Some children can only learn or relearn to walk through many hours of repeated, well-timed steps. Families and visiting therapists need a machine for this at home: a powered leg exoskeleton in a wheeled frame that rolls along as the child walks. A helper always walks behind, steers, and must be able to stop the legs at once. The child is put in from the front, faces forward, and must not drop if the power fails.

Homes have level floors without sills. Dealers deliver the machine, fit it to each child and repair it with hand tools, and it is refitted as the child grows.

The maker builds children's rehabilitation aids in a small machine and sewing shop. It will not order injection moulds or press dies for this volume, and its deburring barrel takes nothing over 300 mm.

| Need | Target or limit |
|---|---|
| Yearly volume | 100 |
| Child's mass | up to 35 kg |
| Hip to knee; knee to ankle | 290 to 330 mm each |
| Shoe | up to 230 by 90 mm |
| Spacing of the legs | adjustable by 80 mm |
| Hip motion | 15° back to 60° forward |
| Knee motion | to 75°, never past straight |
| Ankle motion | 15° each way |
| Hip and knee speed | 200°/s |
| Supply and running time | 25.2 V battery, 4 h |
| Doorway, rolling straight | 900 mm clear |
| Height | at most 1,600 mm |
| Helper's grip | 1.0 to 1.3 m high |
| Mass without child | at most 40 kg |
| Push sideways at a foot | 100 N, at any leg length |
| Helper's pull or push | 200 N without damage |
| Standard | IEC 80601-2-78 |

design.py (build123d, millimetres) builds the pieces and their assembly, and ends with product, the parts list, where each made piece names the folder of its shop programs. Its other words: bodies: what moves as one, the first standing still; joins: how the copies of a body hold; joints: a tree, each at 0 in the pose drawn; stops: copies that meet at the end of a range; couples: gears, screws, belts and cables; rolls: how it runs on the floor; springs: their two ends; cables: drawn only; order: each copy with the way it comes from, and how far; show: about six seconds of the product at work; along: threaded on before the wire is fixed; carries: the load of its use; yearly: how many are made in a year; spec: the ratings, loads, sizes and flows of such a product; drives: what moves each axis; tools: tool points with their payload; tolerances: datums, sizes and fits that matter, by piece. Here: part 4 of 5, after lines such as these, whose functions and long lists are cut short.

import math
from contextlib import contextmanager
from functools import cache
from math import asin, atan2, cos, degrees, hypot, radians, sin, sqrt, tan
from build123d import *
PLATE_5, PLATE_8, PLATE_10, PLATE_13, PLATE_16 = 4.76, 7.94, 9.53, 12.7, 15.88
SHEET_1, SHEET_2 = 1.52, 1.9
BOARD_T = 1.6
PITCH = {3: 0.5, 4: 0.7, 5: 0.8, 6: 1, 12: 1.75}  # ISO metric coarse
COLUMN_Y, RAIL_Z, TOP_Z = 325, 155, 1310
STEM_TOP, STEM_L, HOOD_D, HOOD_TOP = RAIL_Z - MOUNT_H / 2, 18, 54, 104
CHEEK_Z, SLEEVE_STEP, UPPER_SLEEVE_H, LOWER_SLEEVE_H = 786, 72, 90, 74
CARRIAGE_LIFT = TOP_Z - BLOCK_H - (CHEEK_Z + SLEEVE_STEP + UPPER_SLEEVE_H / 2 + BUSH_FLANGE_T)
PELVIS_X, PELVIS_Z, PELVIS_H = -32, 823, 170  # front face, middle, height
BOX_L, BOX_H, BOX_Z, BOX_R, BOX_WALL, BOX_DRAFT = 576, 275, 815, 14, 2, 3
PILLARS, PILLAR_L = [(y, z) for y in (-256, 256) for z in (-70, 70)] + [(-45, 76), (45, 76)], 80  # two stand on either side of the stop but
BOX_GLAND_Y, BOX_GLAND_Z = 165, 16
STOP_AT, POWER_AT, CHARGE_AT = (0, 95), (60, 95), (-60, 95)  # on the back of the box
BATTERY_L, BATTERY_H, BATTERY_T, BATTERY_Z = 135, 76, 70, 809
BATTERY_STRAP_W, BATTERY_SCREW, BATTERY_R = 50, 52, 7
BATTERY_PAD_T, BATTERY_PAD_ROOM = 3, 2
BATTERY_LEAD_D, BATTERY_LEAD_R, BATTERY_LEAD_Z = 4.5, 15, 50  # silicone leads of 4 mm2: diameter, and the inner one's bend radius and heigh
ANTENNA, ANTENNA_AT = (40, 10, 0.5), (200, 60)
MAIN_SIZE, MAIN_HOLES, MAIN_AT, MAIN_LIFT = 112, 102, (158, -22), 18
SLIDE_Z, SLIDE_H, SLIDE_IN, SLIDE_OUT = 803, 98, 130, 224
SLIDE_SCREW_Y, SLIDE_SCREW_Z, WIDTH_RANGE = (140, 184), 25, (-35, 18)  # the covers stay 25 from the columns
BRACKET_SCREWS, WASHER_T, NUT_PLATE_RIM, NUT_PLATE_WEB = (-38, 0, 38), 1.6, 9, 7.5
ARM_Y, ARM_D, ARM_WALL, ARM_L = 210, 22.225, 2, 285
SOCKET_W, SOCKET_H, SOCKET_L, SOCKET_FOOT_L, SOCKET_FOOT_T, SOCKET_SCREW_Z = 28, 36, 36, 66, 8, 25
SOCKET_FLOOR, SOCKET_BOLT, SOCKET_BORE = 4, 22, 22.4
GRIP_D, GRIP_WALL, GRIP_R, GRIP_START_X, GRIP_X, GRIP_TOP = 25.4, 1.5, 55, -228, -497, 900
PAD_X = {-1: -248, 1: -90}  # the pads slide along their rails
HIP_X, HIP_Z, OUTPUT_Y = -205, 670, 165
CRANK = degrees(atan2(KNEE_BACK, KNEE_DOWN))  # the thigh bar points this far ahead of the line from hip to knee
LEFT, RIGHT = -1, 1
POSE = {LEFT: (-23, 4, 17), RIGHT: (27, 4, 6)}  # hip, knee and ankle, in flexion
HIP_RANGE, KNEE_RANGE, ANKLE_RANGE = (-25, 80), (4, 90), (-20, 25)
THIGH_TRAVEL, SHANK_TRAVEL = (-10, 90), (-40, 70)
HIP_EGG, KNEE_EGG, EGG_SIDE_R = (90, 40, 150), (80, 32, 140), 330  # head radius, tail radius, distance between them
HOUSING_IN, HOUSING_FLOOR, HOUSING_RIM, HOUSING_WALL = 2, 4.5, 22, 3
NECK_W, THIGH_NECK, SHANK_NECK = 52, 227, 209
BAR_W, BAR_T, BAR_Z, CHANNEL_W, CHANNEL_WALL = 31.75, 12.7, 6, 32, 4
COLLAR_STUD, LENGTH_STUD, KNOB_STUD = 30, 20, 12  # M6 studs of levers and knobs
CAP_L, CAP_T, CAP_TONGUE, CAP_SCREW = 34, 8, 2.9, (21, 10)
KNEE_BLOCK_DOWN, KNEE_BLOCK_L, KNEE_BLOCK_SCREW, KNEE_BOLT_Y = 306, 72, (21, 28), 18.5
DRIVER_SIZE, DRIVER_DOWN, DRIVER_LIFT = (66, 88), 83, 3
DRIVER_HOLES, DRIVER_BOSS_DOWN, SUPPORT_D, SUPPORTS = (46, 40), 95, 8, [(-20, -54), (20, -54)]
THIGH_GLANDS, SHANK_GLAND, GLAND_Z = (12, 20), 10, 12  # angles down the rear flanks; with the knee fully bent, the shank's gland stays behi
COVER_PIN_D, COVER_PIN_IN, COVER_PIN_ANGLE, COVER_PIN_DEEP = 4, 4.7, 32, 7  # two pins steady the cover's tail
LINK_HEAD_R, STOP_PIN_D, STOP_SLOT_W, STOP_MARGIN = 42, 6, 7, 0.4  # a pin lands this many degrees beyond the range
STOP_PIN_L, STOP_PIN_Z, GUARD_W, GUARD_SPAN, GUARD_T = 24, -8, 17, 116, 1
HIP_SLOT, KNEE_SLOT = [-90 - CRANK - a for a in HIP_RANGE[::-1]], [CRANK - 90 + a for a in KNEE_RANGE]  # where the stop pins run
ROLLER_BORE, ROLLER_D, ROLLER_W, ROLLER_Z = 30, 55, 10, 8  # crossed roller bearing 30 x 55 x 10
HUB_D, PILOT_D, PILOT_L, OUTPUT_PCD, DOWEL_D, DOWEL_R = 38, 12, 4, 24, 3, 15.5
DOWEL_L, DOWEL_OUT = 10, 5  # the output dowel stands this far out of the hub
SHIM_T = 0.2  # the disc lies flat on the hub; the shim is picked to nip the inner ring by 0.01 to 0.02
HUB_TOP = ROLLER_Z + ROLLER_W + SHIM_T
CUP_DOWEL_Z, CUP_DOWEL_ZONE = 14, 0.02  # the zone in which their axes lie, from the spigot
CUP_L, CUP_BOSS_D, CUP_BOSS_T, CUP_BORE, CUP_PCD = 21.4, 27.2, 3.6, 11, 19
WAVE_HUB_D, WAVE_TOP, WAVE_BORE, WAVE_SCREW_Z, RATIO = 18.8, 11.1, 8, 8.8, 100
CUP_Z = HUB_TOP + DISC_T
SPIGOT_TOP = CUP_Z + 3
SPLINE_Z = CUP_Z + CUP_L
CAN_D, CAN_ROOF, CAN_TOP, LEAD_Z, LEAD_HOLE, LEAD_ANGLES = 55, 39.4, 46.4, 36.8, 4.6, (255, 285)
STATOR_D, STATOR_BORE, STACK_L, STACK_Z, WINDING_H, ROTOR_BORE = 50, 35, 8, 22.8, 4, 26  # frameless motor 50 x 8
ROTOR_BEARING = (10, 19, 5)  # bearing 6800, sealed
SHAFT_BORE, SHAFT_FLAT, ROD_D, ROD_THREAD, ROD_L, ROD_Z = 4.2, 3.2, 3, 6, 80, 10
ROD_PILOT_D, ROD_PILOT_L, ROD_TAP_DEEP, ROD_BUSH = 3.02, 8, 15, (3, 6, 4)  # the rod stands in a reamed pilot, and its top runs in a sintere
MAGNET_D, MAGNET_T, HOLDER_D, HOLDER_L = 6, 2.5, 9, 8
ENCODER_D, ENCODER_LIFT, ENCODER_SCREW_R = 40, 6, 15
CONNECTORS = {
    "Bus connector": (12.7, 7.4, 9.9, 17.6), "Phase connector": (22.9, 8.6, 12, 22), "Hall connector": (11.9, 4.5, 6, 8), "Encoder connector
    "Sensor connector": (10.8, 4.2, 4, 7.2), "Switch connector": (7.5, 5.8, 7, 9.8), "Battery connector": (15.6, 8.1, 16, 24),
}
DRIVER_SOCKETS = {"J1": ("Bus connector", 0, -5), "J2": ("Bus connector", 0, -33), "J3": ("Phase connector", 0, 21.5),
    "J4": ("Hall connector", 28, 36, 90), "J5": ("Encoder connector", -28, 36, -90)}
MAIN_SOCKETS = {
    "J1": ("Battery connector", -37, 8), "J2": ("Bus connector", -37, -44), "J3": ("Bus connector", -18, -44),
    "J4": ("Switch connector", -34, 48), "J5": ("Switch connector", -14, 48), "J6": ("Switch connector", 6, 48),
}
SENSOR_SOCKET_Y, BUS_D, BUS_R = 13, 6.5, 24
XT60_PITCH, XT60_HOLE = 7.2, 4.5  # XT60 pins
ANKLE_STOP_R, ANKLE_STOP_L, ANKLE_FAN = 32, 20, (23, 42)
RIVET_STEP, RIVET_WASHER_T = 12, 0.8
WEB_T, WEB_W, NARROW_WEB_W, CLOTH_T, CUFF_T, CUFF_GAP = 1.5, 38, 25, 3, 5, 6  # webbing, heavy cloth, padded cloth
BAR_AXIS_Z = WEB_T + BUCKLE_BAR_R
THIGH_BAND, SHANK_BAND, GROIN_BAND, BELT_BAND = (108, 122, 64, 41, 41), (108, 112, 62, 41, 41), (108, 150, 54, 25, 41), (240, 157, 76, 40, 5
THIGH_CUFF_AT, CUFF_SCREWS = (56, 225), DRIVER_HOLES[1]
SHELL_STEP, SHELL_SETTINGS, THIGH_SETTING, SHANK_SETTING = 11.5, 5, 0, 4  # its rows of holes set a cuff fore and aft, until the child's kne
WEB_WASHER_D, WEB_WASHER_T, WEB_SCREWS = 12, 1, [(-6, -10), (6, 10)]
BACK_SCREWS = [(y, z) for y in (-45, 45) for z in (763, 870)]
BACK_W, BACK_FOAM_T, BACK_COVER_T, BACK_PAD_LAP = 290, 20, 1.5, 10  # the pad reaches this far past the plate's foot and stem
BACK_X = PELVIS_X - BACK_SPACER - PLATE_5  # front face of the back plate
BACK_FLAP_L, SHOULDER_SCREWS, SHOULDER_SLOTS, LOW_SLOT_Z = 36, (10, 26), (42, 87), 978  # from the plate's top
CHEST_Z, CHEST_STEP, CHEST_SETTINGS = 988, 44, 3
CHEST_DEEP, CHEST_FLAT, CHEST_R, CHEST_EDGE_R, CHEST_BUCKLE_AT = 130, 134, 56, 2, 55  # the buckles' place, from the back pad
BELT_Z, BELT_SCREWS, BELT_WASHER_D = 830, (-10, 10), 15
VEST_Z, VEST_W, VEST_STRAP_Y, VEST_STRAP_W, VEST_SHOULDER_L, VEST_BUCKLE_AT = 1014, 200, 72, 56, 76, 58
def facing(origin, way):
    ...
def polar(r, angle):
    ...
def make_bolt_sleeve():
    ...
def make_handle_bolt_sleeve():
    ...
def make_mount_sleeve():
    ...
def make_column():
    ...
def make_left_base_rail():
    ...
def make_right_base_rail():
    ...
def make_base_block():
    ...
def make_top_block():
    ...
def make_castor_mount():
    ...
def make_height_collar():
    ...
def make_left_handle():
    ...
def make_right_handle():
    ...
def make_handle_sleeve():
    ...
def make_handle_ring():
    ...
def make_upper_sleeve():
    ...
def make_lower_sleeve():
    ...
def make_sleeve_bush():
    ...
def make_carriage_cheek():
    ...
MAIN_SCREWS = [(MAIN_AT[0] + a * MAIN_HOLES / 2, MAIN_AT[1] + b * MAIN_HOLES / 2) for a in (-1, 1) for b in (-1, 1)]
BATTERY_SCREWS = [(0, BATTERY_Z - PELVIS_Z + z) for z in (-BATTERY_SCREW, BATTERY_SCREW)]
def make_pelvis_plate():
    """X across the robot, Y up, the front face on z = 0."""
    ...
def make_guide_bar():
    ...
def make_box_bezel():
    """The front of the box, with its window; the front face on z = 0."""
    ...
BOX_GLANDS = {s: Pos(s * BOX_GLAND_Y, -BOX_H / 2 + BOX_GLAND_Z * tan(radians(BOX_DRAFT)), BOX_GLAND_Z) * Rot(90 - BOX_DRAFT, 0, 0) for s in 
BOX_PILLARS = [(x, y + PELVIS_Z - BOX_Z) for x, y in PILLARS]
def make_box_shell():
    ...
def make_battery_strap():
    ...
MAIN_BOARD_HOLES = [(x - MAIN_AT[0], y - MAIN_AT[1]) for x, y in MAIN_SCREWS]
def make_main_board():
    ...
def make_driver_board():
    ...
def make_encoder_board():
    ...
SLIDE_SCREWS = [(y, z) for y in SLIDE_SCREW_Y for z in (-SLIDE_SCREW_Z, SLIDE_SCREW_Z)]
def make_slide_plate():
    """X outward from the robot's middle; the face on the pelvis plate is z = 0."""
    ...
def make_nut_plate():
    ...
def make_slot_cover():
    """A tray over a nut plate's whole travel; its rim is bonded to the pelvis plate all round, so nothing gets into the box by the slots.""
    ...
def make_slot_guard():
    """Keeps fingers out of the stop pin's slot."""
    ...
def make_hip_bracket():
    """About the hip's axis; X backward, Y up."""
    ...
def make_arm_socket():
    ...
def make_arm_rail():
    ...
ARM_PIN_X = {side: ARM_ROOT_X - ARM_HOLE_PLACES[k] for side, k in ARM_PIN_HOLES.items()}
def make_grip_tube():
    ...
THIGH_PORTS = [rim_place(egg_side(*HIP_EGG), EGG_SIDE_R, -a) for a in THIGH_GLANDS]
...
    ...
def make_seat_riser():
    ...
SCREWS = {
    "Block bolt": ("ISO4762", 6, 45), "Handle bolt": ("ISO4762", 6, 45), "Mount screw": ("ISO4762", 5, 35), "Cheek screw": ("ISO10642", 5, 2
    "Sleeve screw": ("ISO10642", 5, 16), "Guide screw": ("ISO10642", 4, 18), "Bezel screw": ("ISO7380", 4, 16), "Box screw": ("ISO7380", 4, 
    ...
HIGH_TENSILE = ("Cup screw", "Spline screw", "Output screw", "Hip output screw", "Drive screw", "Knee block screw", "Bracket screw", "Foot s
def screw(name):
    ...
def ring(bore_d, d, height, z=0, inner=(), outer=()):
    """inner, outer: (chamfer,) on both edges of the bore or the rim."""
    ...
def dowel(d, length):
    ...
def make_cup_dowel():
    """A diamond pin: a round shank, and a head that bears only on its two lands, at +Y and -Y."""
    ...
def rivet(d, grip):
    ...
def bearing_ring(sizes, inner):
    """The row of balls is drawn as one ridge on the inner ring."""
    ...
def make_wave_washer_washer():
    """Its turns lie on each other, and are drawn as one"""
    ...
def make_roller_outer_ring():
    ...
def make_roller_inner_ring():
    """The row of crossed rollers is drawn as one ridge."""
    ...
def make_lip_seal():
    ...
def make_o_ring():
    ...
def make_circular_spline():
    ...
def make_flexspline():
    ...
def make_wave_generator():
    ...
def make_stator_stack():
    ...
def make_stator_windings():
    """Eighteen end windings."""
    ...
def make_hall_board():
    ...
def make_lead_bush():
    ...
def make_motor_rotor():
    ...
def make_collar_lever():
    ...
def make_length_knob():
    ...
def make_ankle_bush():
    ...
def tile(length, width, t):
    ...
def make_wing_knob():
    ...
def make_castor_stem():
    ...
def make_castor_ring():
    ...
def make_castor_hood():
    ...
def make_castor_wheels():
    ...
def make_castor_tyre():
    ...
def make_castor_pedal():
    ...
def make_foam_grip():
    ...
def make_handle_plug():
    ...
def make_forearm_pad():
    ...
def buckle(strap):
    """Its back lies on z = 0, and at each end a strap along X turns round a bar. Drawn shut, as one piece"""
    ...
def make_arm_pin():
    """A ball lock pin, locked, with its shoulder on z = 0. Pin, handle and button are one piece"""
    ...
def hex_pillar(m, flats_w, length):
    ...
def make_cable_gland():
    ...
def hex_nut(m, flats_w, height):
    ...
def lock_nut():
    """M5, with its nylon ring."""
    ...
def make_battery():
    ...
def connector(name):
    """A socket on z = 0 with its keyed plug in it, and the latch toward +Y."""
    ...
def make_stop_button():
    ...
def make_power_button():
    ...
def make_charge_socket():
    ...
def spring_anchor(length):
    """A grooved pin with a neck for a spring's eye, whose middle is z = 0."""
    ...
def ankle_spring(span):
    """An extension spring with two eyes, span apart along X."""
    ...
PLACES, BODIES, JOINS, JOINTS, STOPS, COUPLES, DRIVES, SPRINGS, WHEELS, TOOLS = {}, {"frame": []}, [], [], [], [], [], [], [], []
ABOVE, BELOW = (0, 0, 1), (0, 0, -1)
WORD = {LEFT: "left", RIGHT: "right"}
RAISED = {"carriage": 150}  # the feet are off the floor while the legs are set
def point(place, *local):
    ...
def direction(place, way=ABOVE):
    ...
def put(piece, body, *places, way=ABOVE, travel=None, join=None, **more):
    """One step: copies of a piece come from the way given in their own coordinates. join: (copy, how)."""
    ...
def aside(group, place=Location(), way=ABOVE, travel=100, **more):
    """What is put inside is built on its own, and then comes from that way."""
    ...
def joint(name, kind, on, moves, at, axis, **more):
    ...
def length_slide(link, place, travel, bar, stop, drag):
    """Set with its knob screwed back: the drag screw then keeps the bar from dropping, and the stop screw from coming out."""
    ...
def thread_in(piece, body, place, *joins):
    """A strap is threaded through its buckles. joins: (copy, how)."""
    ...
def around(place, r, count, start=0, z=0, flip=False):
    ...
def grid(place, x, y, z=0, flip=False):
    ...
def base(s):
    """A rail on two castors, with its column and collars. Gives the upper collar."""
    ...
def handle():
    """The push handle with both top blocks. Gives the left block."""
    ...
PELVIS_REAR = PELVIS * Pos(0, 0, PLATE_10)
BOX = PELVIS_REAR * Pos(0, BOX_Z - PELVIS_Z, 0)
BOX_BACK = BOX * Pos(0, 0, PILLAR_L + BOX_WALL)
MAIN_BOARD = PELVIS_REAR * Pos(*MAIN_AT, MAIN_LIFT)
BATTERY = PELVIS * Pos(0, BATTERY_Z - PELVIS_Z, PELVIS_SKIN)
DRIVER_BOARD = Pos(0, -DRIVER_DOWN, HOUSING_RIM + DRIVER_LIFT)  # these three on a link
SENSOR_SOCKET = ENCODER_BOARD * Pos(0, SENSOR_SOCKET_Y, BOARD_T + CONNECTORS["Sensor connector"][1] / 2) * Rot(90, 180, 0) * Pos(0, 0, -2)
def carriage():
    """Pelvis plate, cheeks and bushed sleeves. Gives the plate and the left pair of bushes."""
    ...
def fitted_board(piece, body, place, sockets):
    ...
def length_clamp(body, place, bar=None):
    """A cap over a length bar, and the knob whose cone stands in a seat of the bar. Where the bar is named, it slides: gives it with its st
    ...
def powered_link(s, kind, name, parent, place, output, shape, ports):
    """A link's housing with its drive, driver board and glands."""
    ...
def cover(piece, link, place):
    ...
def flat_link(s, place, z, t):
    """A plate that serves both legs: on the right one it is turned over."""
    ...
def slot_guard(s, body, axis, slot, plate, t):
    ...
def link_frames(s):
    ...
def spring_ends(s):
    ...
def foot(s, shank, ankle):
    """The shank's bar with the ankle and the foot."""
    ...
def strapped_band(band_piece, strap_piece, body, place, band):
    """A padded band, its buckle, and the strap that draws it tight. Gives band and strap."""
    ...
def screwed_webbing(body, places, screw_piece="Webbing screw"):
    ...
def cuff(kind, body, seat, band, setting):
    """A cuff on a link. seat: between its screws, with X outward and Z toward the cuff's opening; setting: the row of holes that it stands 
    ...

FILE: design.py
def leg(s, pelvis_plate):
    w, (hip, thigh, knee, shank, ankle) = WORD[s], link_frames(s)
    hip_slide, thigh_bar, shank_bar = f"{w} hip slide", f"{w} thigh bar", f"{w} shank bar"
    slide_place = Location(Plane((PELVIS_X, 0, SLIDE_Z), x_dir=(0, s, 0), z_dir=(-1, 0, 0)))
    opening = lambda back: Location(Plane((0, 0, 0), x_dir=(0, 0, 1), z_dir=(-s * back, 0, 0)))
    with aside(f"{w} leg", way=(-1, 0, 0), travel=120):
        powered_link(s, "thigh", f"{w} hip", hip_slide, thigh, hip, HIP_EGG, THIGH_PORTS)
        with aside(f"{w} lower leg", thigh, (0, -1, 0), 190):
            powered_link(s, "shank", f"{w} knee", thigh_bar, shank, knee, KNEE_EGG, SHANK_PORTS)
            with aside(f"{w} ankle", shank, (0, -1, 0), 140):
                lower_bar, ankle_stop = foot(s, shank, ankle)
            lower_slide = length_clamp(f"{w} shank", shank * Pos(0, CAP_L / 2 - SHANK_NECK), lower_bar)
            cuff("Shank", f"{w} shank", shank * Pos(-s * DRIVER_HOLES[0] / 2, -DRIVER_BOSS_DOWN, HOUSING_IN) * opening(1), SHANK_BAND, SHANK_SETTING)
            cover("Knee cover", f"{w} shank", shank)
            block = thigh * Pos(0, -KNEE_BLOCK_DOWN) * Rot(0, 0, 90 + 90 * s)
            with aside(thigh_bar, knee, BELOW):
                knee_arm = put("Knee arm", thigh_bar, flat_link(s, knee, -PLATE_10, PLATE_10))
                slot_guard(s, thigh_bar, knee, KNEE_SLOT, knee_arm, PLATE_10)
                put("Knee block", thigh_bar, block)
                put("Knee block screw", thigh_bar, *grid(block, *KNEE_BLOCK_SCREW, -PLATE_10, True))
            put("Output screw", thigh_bar, *around(knee, OUTPUT_PCD / 2, 6, 0, -PLATE_10, True))
            upper_bar = put("Thigh bar", thigh_bar, thigh * Pos(0, 0, BAR_Z))
            put("Knee bolt", thigh_bar, *[block * facing((-NECK_W / 2, y, BAR_Z + BAR_T / 2), (-1, 0, 0)) for y in (-KNEE_BOLT_Y, KNEE_BOLT_Y)])
            length_clamp(thigh_bar, block)
            cuff("Thigh", thigh_bar, thigh * Pos(-s * THIGH_CUFF_AT[0], -THIGH_CUFF_AT[1], -PLATE_10) * Rot(0, 0, -s * CRANK) * opening(-1), THIGH_BAND, THIGH_SETTING)
        upper_slide = length_clamp(f"{w} thigh", thigh * Pos(0, CAP_L / 2 - THIGH_NECK), upper_bar)
        cover("Hip cover", f"{w} thigh", thigh)
        with aside(hip_slide, hip, BELOW):
            bracket = put("Hip bracket", hip_slide, flat_link(s, hip, -PLATE_16, PLATE_16))
            slot_guard(s, hip_slide, hip, HIP_SLOT, bracket, PLATE_16)
            slide_plate = put("Slide plate", hip_slide, slide_place, way=BELOW)
            put("Bracket screw", hip_slide, *[slide_place * facing((OUTPUT_Y - PLATE_16 / 2, y, 0), BELOW) for y in BRACKET_SCREWS])
        put("Hip output screw", hip_slide, *around(hip, OUTPUT_PCD / 2, 6, 0, -PLATE_16, True))
    put("Nut plate", hip_slide, slide_place * Pos(0, 0, -2 * PLATE_10), way=BELOW)
    put("Slide washer", hip_slide, *[slide_place * Pos(x, y, PLATE_10) for x, y in SLIDE_SCREWS], travel=20)
    slide_screws = put("Slide screw", hip_slide, *[slide_place * Pos(x, y, PLATE_10 + WASHER_T) for x, y in SLIDE_SCREWS])
    travel_middle = (sum(SLIDE_SCREW_Y) + sum(WIDTH_RANGE)) / 2
    put("Slot cover", "carriage", PELVIS_REAR * Pos(s * travel_middle, SLIDE_Z - PELVIS_Z, 0), travel=30, join=(pelvis_plate, "glue"))  # with MS polymer sealant
    arm(s, hip_slide, slide_place * Pos(ARM_Y, 0, PLATE_10))

    hip_angle, knee_angle, ankle_angle = POSE[s]
    joint(f"{w} hip width", "slide", "carriage", hip_slide, point(slide_place, OUTPUT_Y, 0, 0), [0, s, 0], range=list(WIDTH_RANGE), holds_by=[slide_plate, pelvis_plate])
    STOPS.extend({"joint": f"{w} hip width", "at": end, "between": [pin, pelvis_plate]} for end, pin in zip(WIDTH_RANGE, slide_screws[::2]))
    for name, on, link, place, axis, span, angle in ((f"{w} hip", hip_slide, f"{w} thigh", hip, 1, HIP_RANGE, hip_angle),
        (f"{w} knee", thigh_bar, f"{w} shank", knee, -1, KNEE_RANGE, knee_angle)):
        joint(name, "hinge", on, link, point(place), [0, axis, 0], range=[v - angle for v in span])
        joint(name + " rotor", "hinge", link, name + " rotor", point(place, 0, 0, SPLINE_Z + STACK_Z), [0, axis, 0])
    length_slide(f"{w} thigh", thigh * Pos(0, -THIGH_NECK, BAR_Z), THIGH_TRAVEL, *upper_slide)
    length_slide(f"{w} shank", shank * Pos(0, -SHANK_NECK, BAR_Z), SHANK_TRAVEL, *lower_slide)
    span = [v - ankle_angle for v in ANKLE_RANGE]
    joint(f"{w} ankle", "hinge", shank_bar, f"{w} foot", point(ankle, 0, 0, BAR_Z), [0, 1, 0], range=span, holds_by="load", after=RAISED)
    STOPS.extend({"joint": f"{w} ankle", "at": end, "between": ankle_stop} for end in span)


def arm(s, body, socket):
    line = Pos(0, s * ARM_Y, SLIDE_Z)
    put("Arm socket", body, socket * Rot(0, 0, 90 + 90 * s))
    put("Socket screw", body, *[socket * Pos(0, y, SOCKET_FOOT_T) for y in (-SOCKET_SCREW_Z, SOCKET_SCREW_Z)])
    put("Arm rail", body, socket * Pos(0, 0, SOCKET_FLOOR))
    put("Arm bolt", body, line * Pos(PELVIS_X - PLATE_10 - SOCKET_BOLT, 0, ARM_D / 2))
    with aside(f"{WORD[s]} grip", way=(-1, 0, 0), travel=120):
        tube = put("Grip tube", body, line)
        put("Foam grip", body, line, along=tube, join=(tube, "glue"))
    put("Arm pin", body, line * facing((ARM_PIN_X[s], -s * GRIP_D / 2, 0), (0, -s, 0)), join=(tube, "snap"))
    put("Forearm pad", body, line * Pos(PAD_X[s], 0, 0) * Rot(0, -90, 0), along=tube, join=(tube, "press"))


def electrics():
    body = "carriage"
    pack = put("Battery", body, BATTERY, travel=80)
    put("Battery pad", body, BATTERY * Pos(0, 0, BATTERY_T), join=(pack, "glue"))  # squeezed by a third
    put("Battery strap", body, BATTERY * Pos(0, 0, BATTERY_T + BATTERY_PAD_ROOM) * Rot(0, 180, 90) * Pos(0, 0, -SHEET_1), way=BELOW, travel=80)
    put("Strap screw", body, *[PELVIS_REAR * Pos(x, y, SHEET_1) for x, y in BATTERY_SCREWS])
    put("Board pillar", body, *[PELVIS_REAR * Pos(x, y, 0) for x, y in MAIN_SCREWS], travel=20)
    fitted_board("Main board", body, MAIN_BOARD, MAIN_SOCKETS)
    put("Main board screw", body, *[MAIN_BOARD * Pos(x, y, BOARD_T) for x, y in MAIN_BOARD_HOLES])
    put("Box pillar", body, *[PELVIS_REAR * Pos(x, y, 0) for x, y in PILLARS], travel=20)
    with aside("box", BOX):
        shell = put("Box shell", body, BOX)
        put("Antenna", body, BOX * facing((*ANTENNA_AT, PILLAR_L), BELOW), join=(shell, "glue"))
        fittings = [("Stop button", "Button nut", BOX_BACK * Pos(*STOP_AT)), ("Power button", "Button nut", BOX_BACK * Pos(*POWER_AT)),
            ("Charge socket", "Socket nut", BOX_BACK * Pos(*CHARGE_AT))]
        for piece, nut, place in fittings + [("Cable gland", "Gland nut", BOX * gland) for gland in BOX_GLANDS.values()]:
            put(piece, body, place, travel=40)
            put(nut, body, place * Pos(0, 0, -BOX_WALL) * Rot(180, 0, 0), travel=35)
    put("Box screw", body, *[BOX_BACK * Pos(x, y, 0) for x, y in BOX_PILLARS])


def back_rest():
    """The plate with its spacers and the hoop, and the pad over their screws."""
    body = "carriage"
    plate = put("Back plate", body, upright(BACK_X))
    put("Back spacer", body, *[forward(PELVIS_X, y, z) for y, z in BACK_SCREWS], way=BELOW, travel=20)
    put("Spacer screw", body, *[forward(BACK_X, y, z) for y, z in BACK_SCREWS])
    put("Seat hoop", body, HOOP_PLACE, way=BELOW, travel=170)
    put("Hoop screw", body, *[HOOP_PLACE * Pos(x, y, 2 * PLATE_5) for x, y in HOOP_HOLES])
    put("Hoop nut", body, *[HOOP_PLACE * facing((x, y, 0), BELOW) for x, y in HOOP_HOLES], travel=20)
    pad = put("Back pad", body, upright(BACK_X - BACK_FOAM_T), way=BELOW, travel=30, join=(plate, "glue"))
    cloth = put("Back cover", body, BACK_COVER_PLACE, way=(1, 0, 0), join=(pad, "glue"))
    JOINS.append([cloth, plate, "glue"])


def vest():
    body = "carriage"
    with aside("vest", way=(-1, 0, 0), travel=30):
        bib = put("Chest vest", body, VEST_PLACE)
        put("Vest flap", body, VEST_PLACE * Pos(0, 0, -CLOTH_T), way=BELOW, join=(bib, "sew"))
        shoulder = VEST_PLACE * flat_start(CUFF_T, VEST_LEGS) * Pos(VEST_BUCKLE_AT, 0, 0) * Rot(180, 0, 0)
        upper = put("Narrow buckle", body, *[shoulder * Pos(0, s * VEST_STRAP_Y, 0) for s in WORD])
        for s, clasp in zip(WORD, upper):
            thread_in("Vest strip", body, VEST_PLACE * Pos(0, -s * VEST_STRAP_Y, -WEB_T), (bib, "sew"), (clasp, "sew"))
        with aside("vest strap", way=(1, 0, 0), travel=20):
            side = flat_start(WEB_T, CHEST_LEGS) * Pos(CHEST_BUCKLE_AT, 0, WEB_T) * Rot(180, 0, 0)
            lower = put("Buckle", body, *[CHEST_PLACE * Rot(0, 0, turn) * side for turn in (0, 180)])
            thread_in("Vest strap", body, forward(VEST_PLACE.position.X + CUFF_T, 0, CHEST_Z) * Rot(180, 0, 0), (bib, "sew"), *[(clasp, "tie") for clasp in lower])
    thread_in("Chest strap", body, CHEST_PLACE, *[(clasp, "tie") for clasp in lower])
    for s, clasp in zip(WORD, upper):
        strap = BACK_FLAP_PLACE * Pos(0, -s * VEST_STRAP_Y, -WEB_T) * Rot(0, 0, 180)
        thread_in("Shoulder strap", body, strap, (clasp, "tie"))
        screwed_webbing(body, [strap * facing((-down, 0, 0), BELOW) for down in SHOULDER_SCREWS], "Shoulder screw")


def hanger(place, buckle_place, name):
    """Gives the buckle."""
    with aside(name + " hanger", place, BELOW, 30):
        clasp = put("Buckle", "carriage", buckle_place)
        thread_in("Seat hanger", "carriage", place, (clasp, "tie"))
    return clasp


def hanger_screws(place):
    washers = [place * facing((x, 0, 0), BELOW) for x in BELT_SCREWS]
    put("Belt washer", "carriage", *washers, travel=15)
    put("Belt screw", "carriage", *[washer * Pos(0, 0, WEB_WASHER_T) for washer in washers])


def seat():
    """Loops and sling are sewn together, and come off by their three buckles for washing or for another size. Gives the groin loops."""
    body, loops, straps = "carriage", [], []
    rear = hanger(hanger_place(), hanger_place() * Pos(HANGER_BAR + BUCKLE_BARS / 2, 0, 2 * BAR_AXIS_Z) * Rot(180, 0, 0), "rear")
    hanger_screws(hanger_place())
    sides = [hanger(hanger_place(s), riser_place(s) * flat_start(WEB_T, RISER_LEGS) * Pos(RISER_RUN - BUCKLE_BARS / 2, 0, 0), WORD[s]) for s in WORD]
    with aside("belt", way=(-1, 0, 0), travel=20):
        belt = put("Waist belt", body, BELT_PLACE)
        clasp = put("Buckle", body, BELT_PLACE * Pos(0, 0, BELT_BAND[1]))
    for s in WORD:
        thread_in("Belt strap", body, belt_strap_place(s), (belt, "sew"), (clasp, "tie"))
        hanger_screws(hanger_place(s) * Pos(0, 0, -WEB_T))
    with aside("seat", way=BELOW, travel=40):
        sling = put("Seat sling", body, SLING_PLACE)
        for s in WORD:
            with aside(f"{WORD[s]} groin loop", way=(-1, 0, 0), travel=20):
                loop, strap = strapped_band("Groin loop", "Groin strap", body, groin_place(s), GROIN_BAND)
            JOINS.append([strap, sling, "sew"])
            loops.append(loop)
            straps.append(strap)
    thread_in("Sling strap", body, SLING_PLACE * flat_start(CLOTH_T, SLING_LEGS) * Pos(0, 0, CLOTH_T), (sling, "sew"), (rear, "tie"))
    for s, strap, clasp in zip(WORD, straps, sides):
        thread_in("Seat riser", body, riser_place(s), (strap, "sew"), (clasp, "tie"))
    return loops


def harness():
    """Back rest, vest and seat go on as one, and are screwed from inside the box."""
    with aside("harness", way=(-1, 0, 0), travel=40):
        back_rest()
        vest()
        loops = seat()
    put("Back screw", "carriage", *[PELVIS_REAR * Pos(y, z - PELVIS_Z, 0) for y, z in BACK_SCREWS])
    return loops


def build():
    """Gives the copies that the child's weight rests on."""
    collar = [base(s) for s in WORD][0]
    pelvis_plate, (low_bush, high_bush) = carriage()
    top_block = handle()
    joint("carriage", "slide", "frame", "carriage", [0, -COLUMN_Y, CHEEK_Z], list(ABOVE), range=[0, CARRIAGE_LIFT], holds_by="load")  # it rests on the collars, all through a stride
    STOPS.extend([{"joint": "carriage", "at": 0, "between": [low_bush, collar]}, {"joint": "carriage", "at": CARRIAGE_LIFT, "between": [high_bush, top_block]}])
    for s in WORD:
        leg(s, pelvis_plate)
    loops = harness()
    electrics()
    return loops


GROIN_LOOPS = build()


# ---------------------------------------------------------------- cables

CABLES = []


def cable(d, finish, *through):
    CABLES.append({"d": d, "finish": finish, "through": list(through)})


def on(body, place=Location(), s=LEFT):
    """Gives points of a cable, each with its heading, in the coordinates of a place; on a right link X is mirrored."""
    return lambda at, way: [body, point(place, -s * at[0], *at[1:]), direction(place, tuple(Vector(-s * way[0], *way[1:]).normalized()))]


def back(through):
    return [[body, at, [-v for v in way]] for body, at, way in through[::-1]]


def plug(sockets, ref, board=Location()):
    """Where the lead leaves a plug."""
    name, x, y, *_ = sockets[ref]
    return point(board, x, y, BOARD_T + CONNECTORS[name][3])


def through_gland(at, port):
    """From the outer end of a link's gland, in, and up under the cover."""
    inward = direction(port, BELOW)
    return [at(point(port, 0, 0, z), inward) for z in (22, -10)] + [at([*point(port, 0, 0, -10 - BUS_R)[:2], GLAND_Z + BUS_R], ABOVE)]


def gland_to_plug(at, port, ref):
    start, end = Vector(point(port, 0, 0, -10 - BUS_R)), Vector(plug(DRIVER_SOCKETS, ref, DRIVER_BOARD))
    across = Vector(end.X - start.X, end.Y - start.Y)
    return [*through_gland(at, port), at(tuple(end - across / 2 + Vector(0, 0, across.length / 2 - 4)), tuple(across)), at(tuple(end), BELOW)]


def drive_leads(link, place):
    """Phase and Hall leads out of the motor's can, and the encoder's lead, down to the driver board."""
    at, high = on(link, place), SPLINE_Z + LEAD_Z
    for d, finish, angle, ref in ((3.4, "#b02020 plastic", LEAD_ANGLES[0], "J3"), (3, "#d8c030 plastic", LEAD_ANGLES[1], "J4")):
        x, y, z = plug(DRIVER_SOCKETS, ref, DRIVER_BOARD)
        cable(d, finish, *[at((*polar(r, angle), high), (*polar(1, angle), 0)) for r in (STATOR_D / 2 - 4, CAN_D / 2 + 4)], at((x, y, high - 24), BELOW), at((x, y, z), BELOW))
    x, y, z = plug(DRIVER_SOCKETS, "J5", DRIVER_BOARD)
    start = point(SENSOR_SOCKET, 0, 0, CONNECTORS["Sensor connector"][3])
    cable(3, "#909498 plastic", at(start, (0, -1, 0)), at((x / 2, y + 12, start[2] - 3), (-1, -1, -0.4)), at((x, y, high - 8), BELOW), at((x, y, z), BELOW))


def leg_cables(s):
    _, thigh, _, shank, _ = link_frames(s)
    upper, lower, box, world = on(f"{WORD[s]} thigh", thigh, s), on(f"{WORD[s]} shank", shank, s), on("carriage", BOX), on("carriage")
    gland, (x, y, z) = BOX_GLANDS[s], plug(MAIN_SOCKETS, "J2" if s == LEFT else "J3", BOX.inverse() * MAIN_BOARD)
    low = y - 2 * BUS_R
    inside = [box((x, y, z), ABOVE), box((x, y - BUS_R, z + BUS_R), (0, -1, 0))]
    if s == LEFT:
        inside += [box((x - BUS_R, low, z + BUS_R), (-1, 0, 0)), box((s * BOX_GLAND_Y + 2 * BUS_R, low, BOX_GLAND_Z + 4), (-1, 0, 0))]
    inside += [box(point(gland, 0, 0, reach), direction(gland)) for reach in (-10, 22)]
    loop = {LEFT: [((10, 530), (0, -1)), ((-24, 452), (-1, 0)), ((-58, 530), (0, 1))], RIGHT: [((-10, 540), (-0.2, -1)), ((-84, 432), (-1, 0))]}[s]  # slack for the hip's whole range
    cable(BUS_D, "black rubber", *inside, *[world((a, s * (BOX_GLAND_Y - 2 * BUS_D), b), (u, 0, v)) for (a, b), (u, v) in loop], *gland_to_plug(upper, THIGH_PORTS[0], "J1"))
    x, y, z = plug(DRIVER_SOCKETS, "J1", DRIVER_BOARD)
    round_the_drive = [lower((39, -53, 63), (-0.3, -1, 0.2)), lower((x + 19, y + 13, z + BUS_R), (-0.83, -0.56, 0)), lower((x, y, z), BELOW)]
    cable(BUS_D, "black rubber", *back(gland_to_plug(upper, THIGH_PORTS[1], "J2")), upper((200, -118, 32), (1, 0, 0)),
        upper((282, -190, 30), (0, -1, 0)), *through_gland(lower, SHANK_PORTS[0]), *round_the_drive)
    drive_leads(f"{WORD[s]} thigh", thigh)
    drive_leads(f"{WORD[s]} shank", shank)


def box_leads():
    at, board = on("carriage", BOX), BOX.inverse() * MAIN_BOARD
    x, y, z = plug(MAIN_SOCKETS, "J1", board)
    for finish, out in (("black plastic", 0), ("#b02020 plastic", XT60_PITCH)):  # minus, and plus round it
        pin, r = x - XT60_PITCH / 2 + out, BATTERY_LEAD_R + out
        cable(BATTERY_LEAD_D, finish, at((BATTERY_L / 2, y, BATTERY_LEAD_Z + out), (1, 0, 0)), at((pin - r, y, z + r), (1, 0, 0)), at((pin, y, z), BELOW))
    x, y, z = point(board, 42, 29, BOARD_T + 3)
    cable(1.2, "black plastic", at((*ANTENNA_AT, PILLAR_L - ANTENNA[2]), BELOW), at((x + 24, y + 24, 50), (0, -1, -1)), at((x, y, z), BELOW))
    for (a, b), deep, ref, rise in ((POWER_AT, 26, "J4", -12), (STOP_AT, 28, "J5", 0), (CHARGE_AT, 18, "J6", 12)):
        x, y, z = plug(MAIN_SOCKETS, ref, board)
        lane = 42 - abs(rise - 12) / 4
        cable(3, "black plastic", at((a, b, PILLAR_L + BOX_WALL - deep), BELOW), at((a + 16, b + rise, lane), (1, 0, 0)),
            at((x - 26, b + rise, lane), (1, 0, 0)), at((x, y + 14, z + 14), (0, -1, 0)), at((x, y, z), BELOW))


box_leads()
for side in WORD:
    leg_cables(side)

# One stride in ten phases: hip, knee and ankle of a leg. The stance knee bends so that the hip stays level, and the carriage on its collars.
GAIT = [(29, 18.5, 1.5), (23.5, 17, -6), (24, 30.5, 6), (17, 34, 17.5), (8, 31, 23), (-6, 17.5, 23.5), (-11.5, 19, 24), (5, 58, 24), (29, 66, 24), (36, 40, 24)]
STRIDE = 750
SETTING_OFF = {LEFT: (-15, 12, 22), RIGHT: (31, 12, 3)}
PHASES = [SETTING_OFF] + [{s: GAIT[(k + 5 * (s == LEFT)) % len(GAIT)] for s in WORD} for k in range(2 * len(GAIT))]
SHOW = [
    {"move": {"roll": k * STRIDE / len(GAIT),
        **{f"{WORD[s]} {name}": angle - posed for s in WORD for name, angle, posed in zip(("hip", "knee", "ankle"), phase[s], POSE[s])}},
        "seconds": 0.3, "steady": True}
    for k, phase in enumerate(PHASES)
]


def copies(piece, shape=None):
    shape = shape or screw(piece)
    return [place * shape for place in PLACES[piece]]


def spring_span(s):
    top, low = spring_ends(s)
    return (top - low).length


# ---------------------------------------------------------------- pieces

AL, AL_HARD, AL_SHEET, STEEL, STAINLESS = "aluminium 6061-T6", "aluminium 7075-T6", "aluminium 5052-H32", "mild steel S235", "stainless steel 304"
GREY, BLACK, WHITE, CLOTH, WEBBING, NAVY = "#6d7074 paint", "#1e1e21 anodised", "white plastic", "#161618 fabric", "#232326 fabric", "#1a1f2e fabric"
MADE = {
    "Column": (STAINLESS, "chrome"), "Left base rail": (STAINLESS, "chrome"), "Base block": (AL, GREY), "Top block": (AL, GREY),
    "Castor mount": (AL, "#bcd8e8 paint"), "Height collar": (AL, "aluminium"), "Left handle": (STEEL, "white paint"),
    "Right handle": (STEEL, "white paint"), "Handle sleeve": (AL, "#e6ebf2 paint"), "Handle ring": (AL, "aluminium"),
    "Upper sleeve": (AL, GREY), "Lower sleeve": (AL, GREY), "Sleeve bush": ("acetal (POM)", WHITE), "Carriage cheek": (AL, "aluminium"),
    "Pelvis plate": (AL, BLACK), "Guide bar": (AL, BLACK), "Box bezel": ("ABS", WHITE), "Box shell": ("ABS", WHITE), "Battery strap": (AL_SHEET, "aluminium"),
    "Main board": ("FR4", "green"), "Driver board": ("FR4", "green"), "Encoder board": ("FR4", "green"),
    "Slide plate": (AL, BLACK), "Nut plate": (AL, "aluminium"), "Hip bracket": (AL, BLACK), "Arm socket": (AL, "polished aluminium"),
    "Arm rail": (STAINLESS, "chrome"), "Grip tube": (AL, "polished aluminium"),
    "Left thigh housing": (AL, BLACK), "Right thigh housing": (AL, BLACK), "Left shank housing": (AL, BLACK), "Right shank housing": (AL, BLACK),
    "Hip cover": ("ABS", WHITE), "Knee cover": ("ABS", WHITE), "Cover post": ("ABS", WHITE), "Thigh bar": (AL, BLACK), "Shank bar": (AL, BLACK),
    "Clamp cap": (AL, BLACK), "Knee block": (AL, BLACK), "Knee arm": (AL, BLACK),
    "Gear housing": (AL_HARD, "aluminium"), "Output hub": ("stainless steel 420", "steel"), "Clamp disc": (STAINLESS, "steel"), "Cup washer": (STAINLESS, "steel"),
    "Motor plate": (AL_HARD, "aluminium"), "Motor can": (AL_HARD, "aluminium"), "Rotor shaft": ("stainless steel 420", "steel"), "Magnet holder": ("brass C360", "brass"),
    "Ankle bracket": (AL_HARD, BLACK), "Ankle pin": ("steel C45", "zinc steel"), "Slot guard": ("ABS", "black plastic"),
    "Foot plate": (AL, BLACK), "Sole": ("foam", "black foam"), "Insole": ("rubber", "black rubber"),
    "Heel cup": (AL_SHEET, BLACK), "Instep strap": ("fabric", WEBBING), "Thigh cuff": ("fabric", CLOTH), "Thigh shell": (AL, BLACK),
    "Shank cuff": ("fabric", CLOTH), "Shank shell": (AL, BLACK), "Shin pad": ("fabric", NAVY), "Shin block": ("acetal (POM)", "black plastic"),
    "Groin loop": ("fabric", CLOTH), "Waist belt": ("fabric", CLOTH), "Chest strap": ("fabric", WEBBING), "Chest vest": ("fabric", NAVY), "Seat sling": ("fabric", CLOTH),
    "Back plate": (AL, "black paint"), "Back pad": ("foam", "black foam"), "Back cover": ("fabric", CLOTH), "Seat hoop": (AL, BLACK),
    "Encoder rod": (STAINLESS, "steel"), "Ankle cap": ("brass C360", "brass"), "Instep pad": ("fabric", CLOTH),
    "Thigh strap": ("fabric", WEBBING), "Shank strap": ("fabric", WEBBING), "Groin strap": ("fabric", WEBBING), "Belt strap": ("fabric", WEBBING),
    "Seat riser": ("fabric", WEBBING), "Vest strap": ("fabric", WEBBING), "Vest strip": ("fabric", WEBBING), "Shoulder strap": ("fabric", WEBBING),
    "Vest flap": ("fabric", NAVY), "Seat hanger": ("fabric", WEBBING), "Sling strap": ("fabric", WEBBING), "Back spacer": (AL, "aluminium"), "Slot cover": ("ABS", "black plastic"),
    "Right base rail": (STAINLESS, "chrome"), "Bolt sleeve": (AL, "aluminium"), "Handle bolt sleeve": (AL, "aluminium"), "Mount sleeve": (AL, "aluminium"),
}


def unit(name, material, finish, grams, *threads):
    return {"bought": name, "material": material, "finish": finish, "grams": grams, **({"threads": list(threads)} if threads else {})}


def thread(male, d, pitch, start, end):
    return {"male": male, "d": d, "pitch": pitch, "from": start if isinstance(start, list) else [0, 0, start], "to": end if isinstance(end, list) else [0, 0, end]}


CASTOR = "twin-wheel medical castor 100, M12 x 18, pedal brake, 90 kg"
REDUCER = "strain wave reducer, cup component set 17, 100 to 1, 24 N m"
MOTOR = "frameless torque motor 50 x 8, bore 26, 0.25 N m, Hall sensors, 24 V winding 6.8 A"
ROLLER = "crossed roller bearing 30 x 55 x 10, split outer ring, 8.36 kN"
BALL = "deep groove ball bearing 10 x 19 x 5, sealed, 61800-2RS"
SPRING = "extension spring 2.2 x 18 x 58, 4 N/mm, with eyes"  # 3 N m at 20 degrees: it holds the toe up, with the child's foot on the plate
BOUGHT = {
    "Castor stem": unit(CASTOR, "zinc steel", "zinc steel", 80, thread(True, 12, 1.75, STEM_TOP, STEM_TOP + STEM_L)),
    "Castor ring": unit(CASTOR, "PA6", "#8b8b90 plastic", 25), "Castor hood": unit(CASTOR, "PA6", "#e6e0d2 plastic", 150),
    "Castor wheels": unit(CASTOR, "PA6", "#e6e0d2 plastic", 130), "Castor tyre": unit(CASTOR, "TPU", "#77777b rubber", 28),
    "Brake pedal": unit(CASTOR, "PA6", "#e8452e plastic", 8), "Release pedal": unit(CASTOR, "PA6", "#4cc452 plastic", 8),
    "Collar lever": unit("adjustable clamping lever M6 x 30, lever 52 mm", "zinc", "#f07a2a paint", 40, thread(True, 6, 1, 0, -COLLAR_STUD)),
    "Length knob": unit("knurled thumb screw M6 x 20, with collar and 90 degree cone point, head 24 x 15", "steel", "blackened steel", 30, thread(True, 6, 1, 0, -LENGTH_STUD)),
    "Wing knob": unit("wing screw M6 x 12 with plastic head", "PA6", "black plastic", 9, thread(True, 6, 1, 0, -KNOB_STUD)),
    "Circular spline": unit(REDUCER, "cast iron", "grey steel", 75), "Flexspline": unit(REDUCER, "alloy steel", "bright steel", 30),
    "Wave generator": unit(REDUCER, "bearing steel", "bright steel", 45,
        *[thread(False, 3, 0.5, *[[x * d / 2, y * d / 2, WAVE_SCREW_Z] for d in (WAVE_BORE, WAVE_HUB_D)]) for x, y in ((0, 1), (-1, 0))]),
    "Stator stack": unit(MOTOR, "laminated silicon steel", "steel", 40), "Stator winding": unit(MOTOR, "copper", "copper", 21.5),
    "Hall board": unit(MOTOR, "FR4", "green", 2), "Motor rotor": unit(MOTOR, "steel ring with neodymium magnets", "nickel", 32.5),
    "Output bearing outer ring": unit(ROLLER, "bearing steel", "ground steel", 71), "Output bearing inner ring": unit(ROLLER, "bearing steel", "ground steel", 49),
    "Rotor bearing outer ring": unit(BALL, "bearing steel", "ground steel", 3), "Rotor bearing inner ring": unit(BALL, "bearing steel", "ground steel", 2.5),
    "Wave washer": unit("nested wave spring washer for a 19 mm bore, 3 turns of 18.6 x 15.3 x 0.25, 130 N/mm, 1.75 mm free", "spring steel", "bright steel", 0.52) | {"flexible": True},
    "Ankle bush": unit("flanged composite bush 12 x 14 x 7, flange 20", "steel lined with bronze and PTFE", "zinc steel", 3),
    "Lip seal": unit("rotary shaft seal 38 x 48 x 4", "rubber NBR", "black rubber", 4), "Spline O-ring": {"bought": "ORING 60x1.5"},
    "Stop pin": unit("hardened dowel pin 6 m6 x 24, steel, ISO 8734", "hardened steel", "ground steel", 5.3),
    "Ankle stop pin": unit("hardened dowel pin 6 m6 x 20, steel, ISO 8734", "hardened steel", "ground steel", 4.4),
    "Output dowel": unit("hardened dowel pin 3 m6 x 10, steel, ISO 8734", "hardened steel", "ground steel", 0.55), "Cover pin": {"bought": "ISO2338 4x12"},
    "Cup dowel": unit("hardened diamond locating pin 3 x 10, shank 3 m6, relieved head 2.98 x 6, steel", "hardened steel", "ground steel", 0.47),
    "Arm pin": unit("ball lock pin 1/4 x 1 inch with button handle, MS17984, stainless", "stainless steel 304", "stainless steel", 14),
    "Drag screw": unit("nylon-tipped socket set screw M4 x 10", "steel", "blackened steel", 0.7, thread(True, 4, 0.7, 0, -9)),
    "Handle plug": unit("soft hollow plug for 25.4 x 0.9 tube, flange 29", "TPE", "white rubber", 4),
    "Encoder magnet": unit("encoder disc magnet 6 x 2.5, neodymium N35H, diametrically magnetised", "neodymium", "nickel", 0.53),
    "Encoder spacer": unit("spacer 3.2 x 6 x 6", "aluminium", "aluminium", 0.4), "Driver spacer": unit("spacer 4.3 x 8 x 3", "aluminium", "aluminium", 0.3),
    "Bearing shim": unit("shim ring 30 x 38 x 0.2, steel, from a set in steps of 0.01", "steel", "bright steel", 0.7),
    "Rod bush": unit("sintered bronze bush 3 x 6 x 4", "sintered bronze", "bronze", 0.6),
    "Lead bush": unit("insulating cable bush 3.6 x 4.5 x 3", "PA6", "black plastic", 0.1),
    "Board support": unit("self-adhesive board support 8 x 3", "PA6", WHITE, 0.2),
    "Slide washer": {"bought": "ISO7089 M6"}, "Belt washer": unit("large or penny washer ISO7093 M5, 15 x 1, zinc steel", "steel", "zinc steel", 1.2),
    "Webbing washer": unit("large or penny washer ISO7093 M4, 12 x 1, zinc steel", "steel", "zinc steel", 0.8), "Rivet washer": {"bought": "ISO7089 M4"},
    "Battery pad": unit("self-adhesive foam strip 50 x 3, 66 long", "foam", "black foam", 1),
    "Antenna": unit("self-adhesive 2.4 GHz antenna 40 x 10 with U.FL lead", "polyimide and copper", "black plastic", 1),
    "Short spring anchor": unit("grooved pin with neck 6 x 25, DIN 1469", "steel", "zinc steel", 5.4),
    "Long spring anchor": unit("grooved pin with neck 6 x 35, DIN 1469", "steel", "zinc steel", 7.6),
    "Left ankle spring": unit(SPRING, "spring steel", "blackened steel", 25), "Right ankle spring": unit(SPRING, "spring steel", "blackened steel", 25),
    "Foam grip": unit("foam handle grip for 25.4 mm tube, closed end", "foam", "#38383c foam", 15), "Forearm pad": unit("foam roller pad 54 x 185 for 25.4 mm tube", "foam", "black foam", 35),
    "Buckle": unit("harness buckle for 38 mm webbing, side release, adjustable at both ends, 2 kN", "acetal (POM)", "#2a2a2c plastic", 14),
    "Narrow buckle": unit("harness buckle for 25 mm webbing, side release, adjustable at both ends, 1.2 kN", "acetal (POM)", "#2a2a2c plastic", 8),
    "Instep rivet": {"bought": "RIVET 4x4.2"}, "Hoop nut": {"bought": "ISO7040 M5"}, "Bezel insert": {"bought": "INSERT M4x8"},
    "Board pillar": unit("hexagon standoff M3 x 18, male and female", "brass", "nickel", 3, thread(True, 3, 0.5, 0, -6), thread(False, 3, 0.5, MAIN_LIFT, MAIN_LIFT - 10)),
    "Box pillar": unit("hexagon standoff M4 x 80, male and female", "aluminium", "aluminium", 9, thread(True, 4, 0.7, 0, -8), thread(False, 4, 0.7, PILLAR_L, PILLAR_L - 10)),
    "Cable gland": {"bought": "GLAND M12", "finish": "black plastic"},
    "Gland nut": unit("lock nut M12 x 1.5", "PA6", "black plastic", 1, thread(False, 12, 1.5, 0, 3)),
    "Battery": unit("lithium-ion battery pack 7S4P 25.2 V 10 Ah 30 A with protection board and thermistor", "lithium-ion cells", "#2a62b8 plastic", 1400),
    "Stop button": unit("emergency stop switch for a 16 mm hole, latching red mushroom, normally closed, 3 A", "PA6", "red plastic", 25, thread(True, 16, 1, 0, -12)),
    "Power button": unit("latching push button 16 mm, 36 V 3 A", "stainless steel 304", "steel", 14, thread(True, 16, 1, 0, -12)),
    "Button nut": unit("panel nut M16 x 1", "brass", "nickel", 3, thread(False, 16, 1, 0, 3)),

    "Charge socket": unit("DC barrel socket, panel 5.5 x 2.5, M12, 30 V 5 A", "brass", "nickel", 8, thread(True, 12, 1, 0, -10)),
    "Bus connector": unit("Micro-Fit 3.0 connector, 8-way, header and latching plug, 8.5 A a pin", "PA6", "black plastic", 3.6),
    "Phase connector": unit("pluggable terminal connector 7.62 mm, 3-way, header and plug, 16 A", "PA6", "#3f9a5a plastic", 7),
    "Hall connector": unit("JST PH connector, 5-way, header and plug", "PA6", WHITE, 0.6),
    "Encoder connector": unit("JST PH connector, 6-way, header and plug", "PA6", WHITE, 0.7),
    "Sensor connector": unit("JST GH connector, 6-way, side entry, header and plug", "PA6", WHITE, 0.4),
    "Switch connector": unit("JST XH connector, 2-way, header and plug, 3 A", "PA6", WHITE, 0.5),
    "Battery connector": unit("XT60 connector pair, 30 A", "PA6", "#e8c020 plastic", 7),
    "Socket nut": unit("panel nut M12 x 1", "brass", "nickel", 1, thread(False, 12, 1, 0, 2.5)),
}
PIECES = {name: {"folder": name.lower().replace(" ", "_"), "material": material, "finish": finish} for name, (material, finish) in MADE.items()}
PIECES["Encoder rod"]["threads"] = [thread(True, ROD_D, PITCH[ROD_D], 0, ROD_THREAD)]
PIECES["Output hub"]["threads"] = [thread(False, ROD_D, PITCH[ROD_D], SPIGOT_TOP - ROD_PILOT_L, SPIGOT_TOP - ROD_TAP_DEEP)]
# Screws, encoder rods and castor stems go in with medium threadlocker, but for the hip slides' and those in plastic
PIECES |= {name: {"bought": f"{kind} M{m}x{length}", "finish": "blackened steel" if name in HIGH_TENSILE else "stainless steel"} for name, (kind, m, length) in SCREWS.items()}
PIECES |= BOUGHT
# Both cup dowels bear on their lands at once, so their holes lie in line with the spigot
TOLERANCES = {"Output hub": {
    "general": "ISO 2768-mK", "datums": [[0, ROLLER_BORE / 2 - 2, HUB_TOP], [CUP_BORE / 2, 0, CUP_Z]],
    "features": [{"at": [s * CUP_PCD / 2, 0, HUB_TOP - 2], "size": "H7", "position": CUP_DOWEL_ZONE} for s in (-1, 1)]}}

if __name__ == "__main__":
    assembly = Compound(children=[
        *copies("Base block", make_base_block()),  # Base block
        *copies("Left base rail", make_left_base_rail()),  # Left base rail
        *copies("Right base rail", make_right_base_rail()),  # Right base rail
        *copies("Column", make_column()),  # Column
        *copies("Bolt sleeve", make_bolt_sleeve()),  # Bolt sleeve
        *copies("Block bolt"),  # Block bolt
        *copies("Castor mount", make_castor_mount()),  # Castor mount
        *copies("Mount sleeve", make_mount_sleeve()),  # Mount sleeve
        *copies("Mount screw"),  # Mount screw
        *copies("Castor stem", make_castor_stem()),  # Castor stem
        *copies("Castor ring", make_castor_ring()),  # Castor ring
        *copies("Castor hood", make_castor_hood()),  # Castor hood
        *copies("Castor wheels", make_castor_wheels()),  # Castor wheels
        *copies("Brake pedal", make_castor_pedal()),  # Brake pedal
        *copies("Release pedal", make_castor_pedal()),  # Release pedal
        *copies("Castor tyre", make_castor_tyre()),  # Castor tyre
        *copies("Height collar", make_height_collar()),  # Height collar
        *copies("Collar lever", make_collar_lever()),  # Collar lever
        *copies("Pelvis plate", make_pelvis_plate()),  # Pelvis plate
        *copies("Guide bar", make_guide_bar()),  # Guide bar
        *copies("Guide screw"),  # Guide screw
        *copies("Carriage cheek", make_carriage_cheek()),  # Carriage cheek
        *copies("Cheek screw"),  # Cheek screw
        *copies("Lower sleeve", make_lower_sleeve()),  # Lower sleeve
        *copies("Sleeve bush", make_sleeve_bush()),  # Sleeve bush
        *copies("Bush screw"),  # Bush screw
        *copies("Sleeve screw"),  # Sleeve screw
        *copies("Upper sleeve", make_upper_sleeve()),  # Upper sleeve
        *copies("Box bezel", make_box_bezel()),  # Box bezel
        *copies("Bezel insert", ring(4, 5, 8, -8)),  # Bezel insert
        *copies("Bezel screw"),  # Bezel screw
        *copies("Handle sleeve", make_handle_sleeve()),  # Handle sleeve
        *copies("Handle ring", make_handle_ring()),  # Handle ring
        *copies("Left handle", make_left_handle()),  # Left handle
        *copies("Wing knob", make_wing_knob()),  # Wing knob
        *copies("Top block", make_top_block()),  # Top block
        *copies("Handle bolt sleeve", make_handle_bolt_sleeve()),  # Handle bolt sleeve
        *copies("Handle bolt"),  # Handle bolt
        *copies("Handle plug", make_handle_plug()),  # Handle plug
        *copies("Right handle", make_right_handle()),  # Right handle
        *copies("Left thigh housing", make_left_thigh_housing()),  # Left thigh housing
        *copies("Lip seal", make_lip_seal()),  # Lip seal
        *copies("Stop pin", dowel(STOP_PIN_D, STOP_PIN_L)),  # Stop pin
        *copies("Cover pin", dowel(COVER_PIN_D, 12)),  # Cover pin
        *copies("Gear housing", make_gear_housing()),  # Gear housing
        *copies("Output bearing outer ring", make_roller_outer_ring()),  # Output bearing outer ring
        *copies("Output bearing inner ring", make_roller_inner_ring()),  # Output bearing inner ring
        *copies("Output hub", make_output_hub()),  # Output hub
        *copies("Cup dowel", make_cup_dowel()),  # Cup dowel
        *copies("Bearing shim", ring(ROLLER_BORE, HUB_D, SHIM_T)),  # Bearing shim
        *copies("Clamp disc", make_clamp_disc()),  # Clamp disc
        *copies("Flexspline", make_flexspline()),  # Flexspline
        *copies("Cup washer", make_cup_washer()),  # Cup washer
        *copies("Cup screw"),  # Cup screw
        *copies("Circular spline", make_circular_spline()),  # Circular spline
        *copies("Spline O-ring", make_o_ring()),  # Spline O-ring
        *copies("Motor plate", make_motor_plate()),  # Motor plate
        *copies("Rotor bearing outer ring", bearing_ring(ROTOR_BEARING, False)),  # Rotor bearing outer ring
        *copies("Rotor bearing inner ring", bearing_ring(ROTOR_BEARING, True)),  # Rotor bearing inner ring
        *copies("Rotor shaft", make_rotor_shaft()),  # Rotor shaft
        *copies("Rod bush", ring(ROD_BUSH[0] + 0.03, *ROD_BUSH[1:], inner=(0.2,), outer=(0.2,))),  # Rod bush
        *copies("Motor rotor", make_motor_rotor()),  # Motor rotor
        *copies("Wave generator", make_wave_generator()),  # Wave generator
        *copies("Wave set screw"),  # Wave set screw
        *copies("Access plug"),  # Access plug
        *copies("Spline screw"),  # Spline screw
        *copies("Motor can", make_motor_can()),  # Motor can
        *copies("Wave washer", make_wave_washer_washer()),  # Wave washer
        *copies("Lead bush", make_lead_bush()),  # Lead bush
        *copies("Stator stack", make_stator_stack()),  # Stator stack
        *copies("Stator winding", make_stator_windings()),  # Stator winding
        *copies("Hall board", make_hall_board()),  # Hall board
        *copies("Can screw"),  # Can screw
        *copies("Encoder rod", make_encoder_rod()),  # Encoder rod
        *copies("Magnet holder", make_magnet_holder()),  # Magnet holder
        *copies("Encoder magnet", dowel(MAGNET_D, MAGNET_T)),  # Encoder magnet
        *copies("Encoder spacer", ring(3.2, 6, ENCODER_LIFT)),  # Encoder spacer
        *copies("Encoder board", make_encoder_board()),  # Encoder board
        *copies("Sensor connector", connector("Sensor connector")),  # Sensor connector
        *copies("Encoder screw"),  # Encoder screw
        *copies("Output dowel", dowel(DOWEL_D, DOWEL_L)),  # Output dowel
        *copies("Drive screw"),  # Drive screw
        *copies("Cable gland", make_cable_gland()),  # Cable gland
        *copies("Driver spacer", ring(4.3, 8, DRIVER_LIFT)),  # Driver spacer
        *copies("Board support", dowel(SUPPORT_D, DRIVER_LIFT)),  # Board support
        *copies("Driver board", make_driver_board()),  # Driver board
        *copies("Bus connector", connector("Bus connector")),  # Bus connector
        *copies("Phase connector", connector("Phase connector")),  # Phase connector
        *copies("Hall connector", connector("Hall connector")),  # Hall connector
        *copies("Encoder connector", connector("Encoder connector")),  # Encoder connector
        *copies("Driver screw"),  # Driver screw
        *copies("Left shank housing", make_left_shank_housing()),  # Left shank housing
        *copies("Shank bar", make_shank_bar()),  # Shank bar
        *copies("Ankle bush", make_ankle_bush()),  # Ankle bush
        *copies("Ankle stop pin", dowel(STOP_PIN_D, ANKLE_STOP_L)),  # Ankle stop pin
        *copies("Short spring anchor", spring_anchor(25)),  # Short spring anchor
        *copies("Ankle pin", make_ankle_pin()),  # Ankle pin
        *copies("Ankle bracket", make_ankle_bracket()),  # Ankle bracket
        *copies("Long spring anchor", spring_anchor(35)),  # Long spring anchor
        *copies("Ankle cap", make_ankle_cap()),  # Ankle cap
        *copies("Ankle screw"),  # Ankle screw
        *copies("Left ankle spring", ankle_spring(spring_span(LEFT))),  # Left ankle spring
        *copies("Foot plate", make_foot_plate()),  # Foot plate
        *copies("Insole", make_insole()),  # Insole
        *copies("Sole", make_sole()),  # Sole
        *copies("Heel cup", make_heel_cup()),  # Heel cup
        *copies("Heel screw"),  # Heel screw
        *copies("Instep pad", make_instep_pad()),  # Instep pad
        *copies("Instep strap", make_instep_strap()),  # Instep strap
        *copies("Narrow buckle", buckle(NARROW_WEB_W)),  # Narrow buckle
        *copies("Rivet washer", ring(4.3, 9, RIVET_WASHER_T)),  # Rivet washer
        *copies("Instep rivet", rivet(4, SHEET_2 + WEB_T + RIVET_WASHER_T)),  # Instep rivet
        *copies("Foot screw"),  # Foot screw
        *copies("Clamp cap", make_clamp_cap()),  # Clamp cap
        *copies("Cap screw"),  # Cap screw
        *copies("Stop screw"),  # Stop screw
        *copies("Drag screw"),  # Drag screw
        *copies("Length knob", make_length_knob()),  # Length knob
        *copies("Knee cover", make_knee_cover()),  # Knee cover
        *copies("Cover post", make_cover_post()),  # Cover post
        *copies("Post screw"),  # Post screw
        *copies("Shank shell", make_shank_shell()),  # Shank shell
        *copies("Shank cuff", make_shank_cuff()),  # Shank cuff
        *copies("Shank strap", make_shank_strap()),  # Shank strap
        *copies("Buckle", buckle(WEB_W)),  # Buckle
        *copies("Cuff screw"),  # Cuff screw
        *copies("Shin block", make_shin_block()),  # Shin block
        *copies("Shin pad", make_shin_pad()),  # Shin pad
        *copies("Webbing washer", ring(4.3, WEB_WASHER_D, WEB_WASHER_T)),  # Webbing washer
        *copies("Webbing screw"),  # Webbing screw
        *copies("Knee arm", make_knee_arm()),  # Knee arm
        *copies("Slot guard", make_slot_guard()),  # Slot guard
        *copies("Knee block", make_knee_block()),  # Knee block
        *copies("Knee block screw"),  # Knee block screw
        *copies("Output screw"),  # Output screw
        *copies("Thigh bar", make_thigh_bar()),  # Thigh bar
        *copies("Knee bolt"),  # Knee bolt
        *copies("Thigh shell", make_thigh_shell()),  # Thigh shell
        *copies("Thigh cuff", make_thigh_cuff()),  # Thigh cuff
        *copies("Thigh strap", make_thigh_strap()),  # Thigh strap
        *copies("Hip cover", make_hip_cover()),  # Hip cover
        *copies("Hip bracket", make_hip_bracket()),  # Hip bracket
        *copies("Slide plate", make_slide_plate()),  # Slide plate
        *copies("Bracket screw"),  # Bracket screw
        *copies("Hip output screw"),  # Hip output screw
        *copies("Nut plate", make_nut_plate()),  # Nut plate
        *copies("Slot cover", make_slot_cover()),  # Slot cover
        *copies("Slide washer", ring(6.4, 12, WASHER_T)),  # Slide washer
        *copies("Slide screw"),  # Slide screw
        *copies("Arm socket", make_arm_socket()),  # Arm socket
        *copies("Socket screw"),  # Socket screw
        *copies("Arm rail", make_arm_rail()),  # Arm rail
        *copies("Arm bolt"),  # Arm bolt
        *copies("Grip tube", make_grip_tube()),  # Grip tube
        *copies("Foam grip", make_foam_grip()),  # Foam grip
        *copies("Arm pin", make_arm_pin()),  # Arm pin
        *copies("Forearm pad", make_forearm_pad()),  # Forearm pad
        *copies("Right thigh housing", make_right_thigh_housing()),  # Right thigh housing
        *copies("Right shank housing", make_right_shank_housing()),  # Right shank housing
        *copies("Right ankle spring", ankle_spring(spring_span(RIGHT))),  # Right ankle spring
        *copies("Battery", make_battery()),  # Battery
        *copies("Battery pad", tile(BATTERY_STRAP_W, BATTERY_H - 10, BATTERY_PAD_T)),  # Battery pad
        *copies("Battery strap", make_battery_strap()),  # Battery strap
        *copies("Strap screw"),  # Strap screw
        *copies("Board pillar", hex_pillar(3, 5.5, MAIN_LIFT)),  # Board pillar
        *copies("Main board", make_main_board()),  # Main board
        *copies("Battery connector", connector("Battery connector")),  # Battery connector
        *copies("Switch connector", connector("Switch connector")),  # Switch connector
        *copies("Main board screw"),  # Main board screw
        *copies("Box pillar", hex_pillar(4, 7, PILLAR_L)),  # Box pillar
        *copies("Box shell", make_box_shell()),  # Box shell
        *copies("Antenna", tile(*ANTENNA)),  # Antenna
        *copies("Stop button", make_stop_button()),  # Stop button
        *copies("Button nut", hex_nut(16, 19, 3)),  # Button nut
        *copies("Power button", make_power_button()),  # Power button
        *copies("Charge socket", make_charge_socket()),  # Charge socket
        *copies("Socket nut", hex_nut(12, 14, 2.5)),  # Socket nut
        *copies("Gland nut", hex_nut(12, 15, 3)),  # Gland nut
        *copies("Box screw"),  # Box screw
        *copies("Back spacer", make_back_spacer()),  # Back spacer
        *copies("Back plate", make_back_plate()),  # Back plate
        *copies("Spacer screw"),  # Spacer screw
        *copies("Seat hoop", make_seat_hoop()),  # Seat hoop
        *copies("Hoop screw"),  # Hoop screw
        *copies("Hoop nut", lock_nut()),  # Hoop nut
        *copies("Seat hanger", make_seat_hanger()),  # Seat hanger
        *copies("Waist belt", make_waist_belt()),  # Waist belt
        *copies("Belt strap", make_belt_strap()),  # Belt strap
        *copies("Belt washer", ring(5.3, BELT_WASHER_D, WEB_WASHER_T)),  # Belt washer
        *copies("Belt screw"),  # Belt screw
        *copies("Back screw"),  # Back screw
        *copies("Seat sling", make_seat_sling()),  # Seat sling
        *copies("Sling strap", make_sling_strap()),  # Sling strap
        *copies("Groin loop", make_groin_loop()),  # Groin loop
        *copies("Groin strap", make_groin_strap()),  # Groin strap
        *copies("Seat riser", make_seat_riser()),  # Seat riser
        *copies("Back pad", make_back_pad()),  # Back pad
        *copies("Back cover", make_back_cover()),  # Back cover
        *copies("Chest strap", make_chest_strap()),  # Chest strap
        *copies("Chest vest", make_chest_vest()),  # Chest vest
        *copies("Vest flap", make_vest_flap()),  # Vest flap
        *copies("Vest strip", make_vest_strip()),  # Vest strip
        *copies("Vest strap", make_vest_strap()),  # Vest strap
        *copies("Shoulder strap", make_shoulder_strap()),  # Shoulder strap
        *copies("Shoulder screw"),  # Shoulder screw
    ])
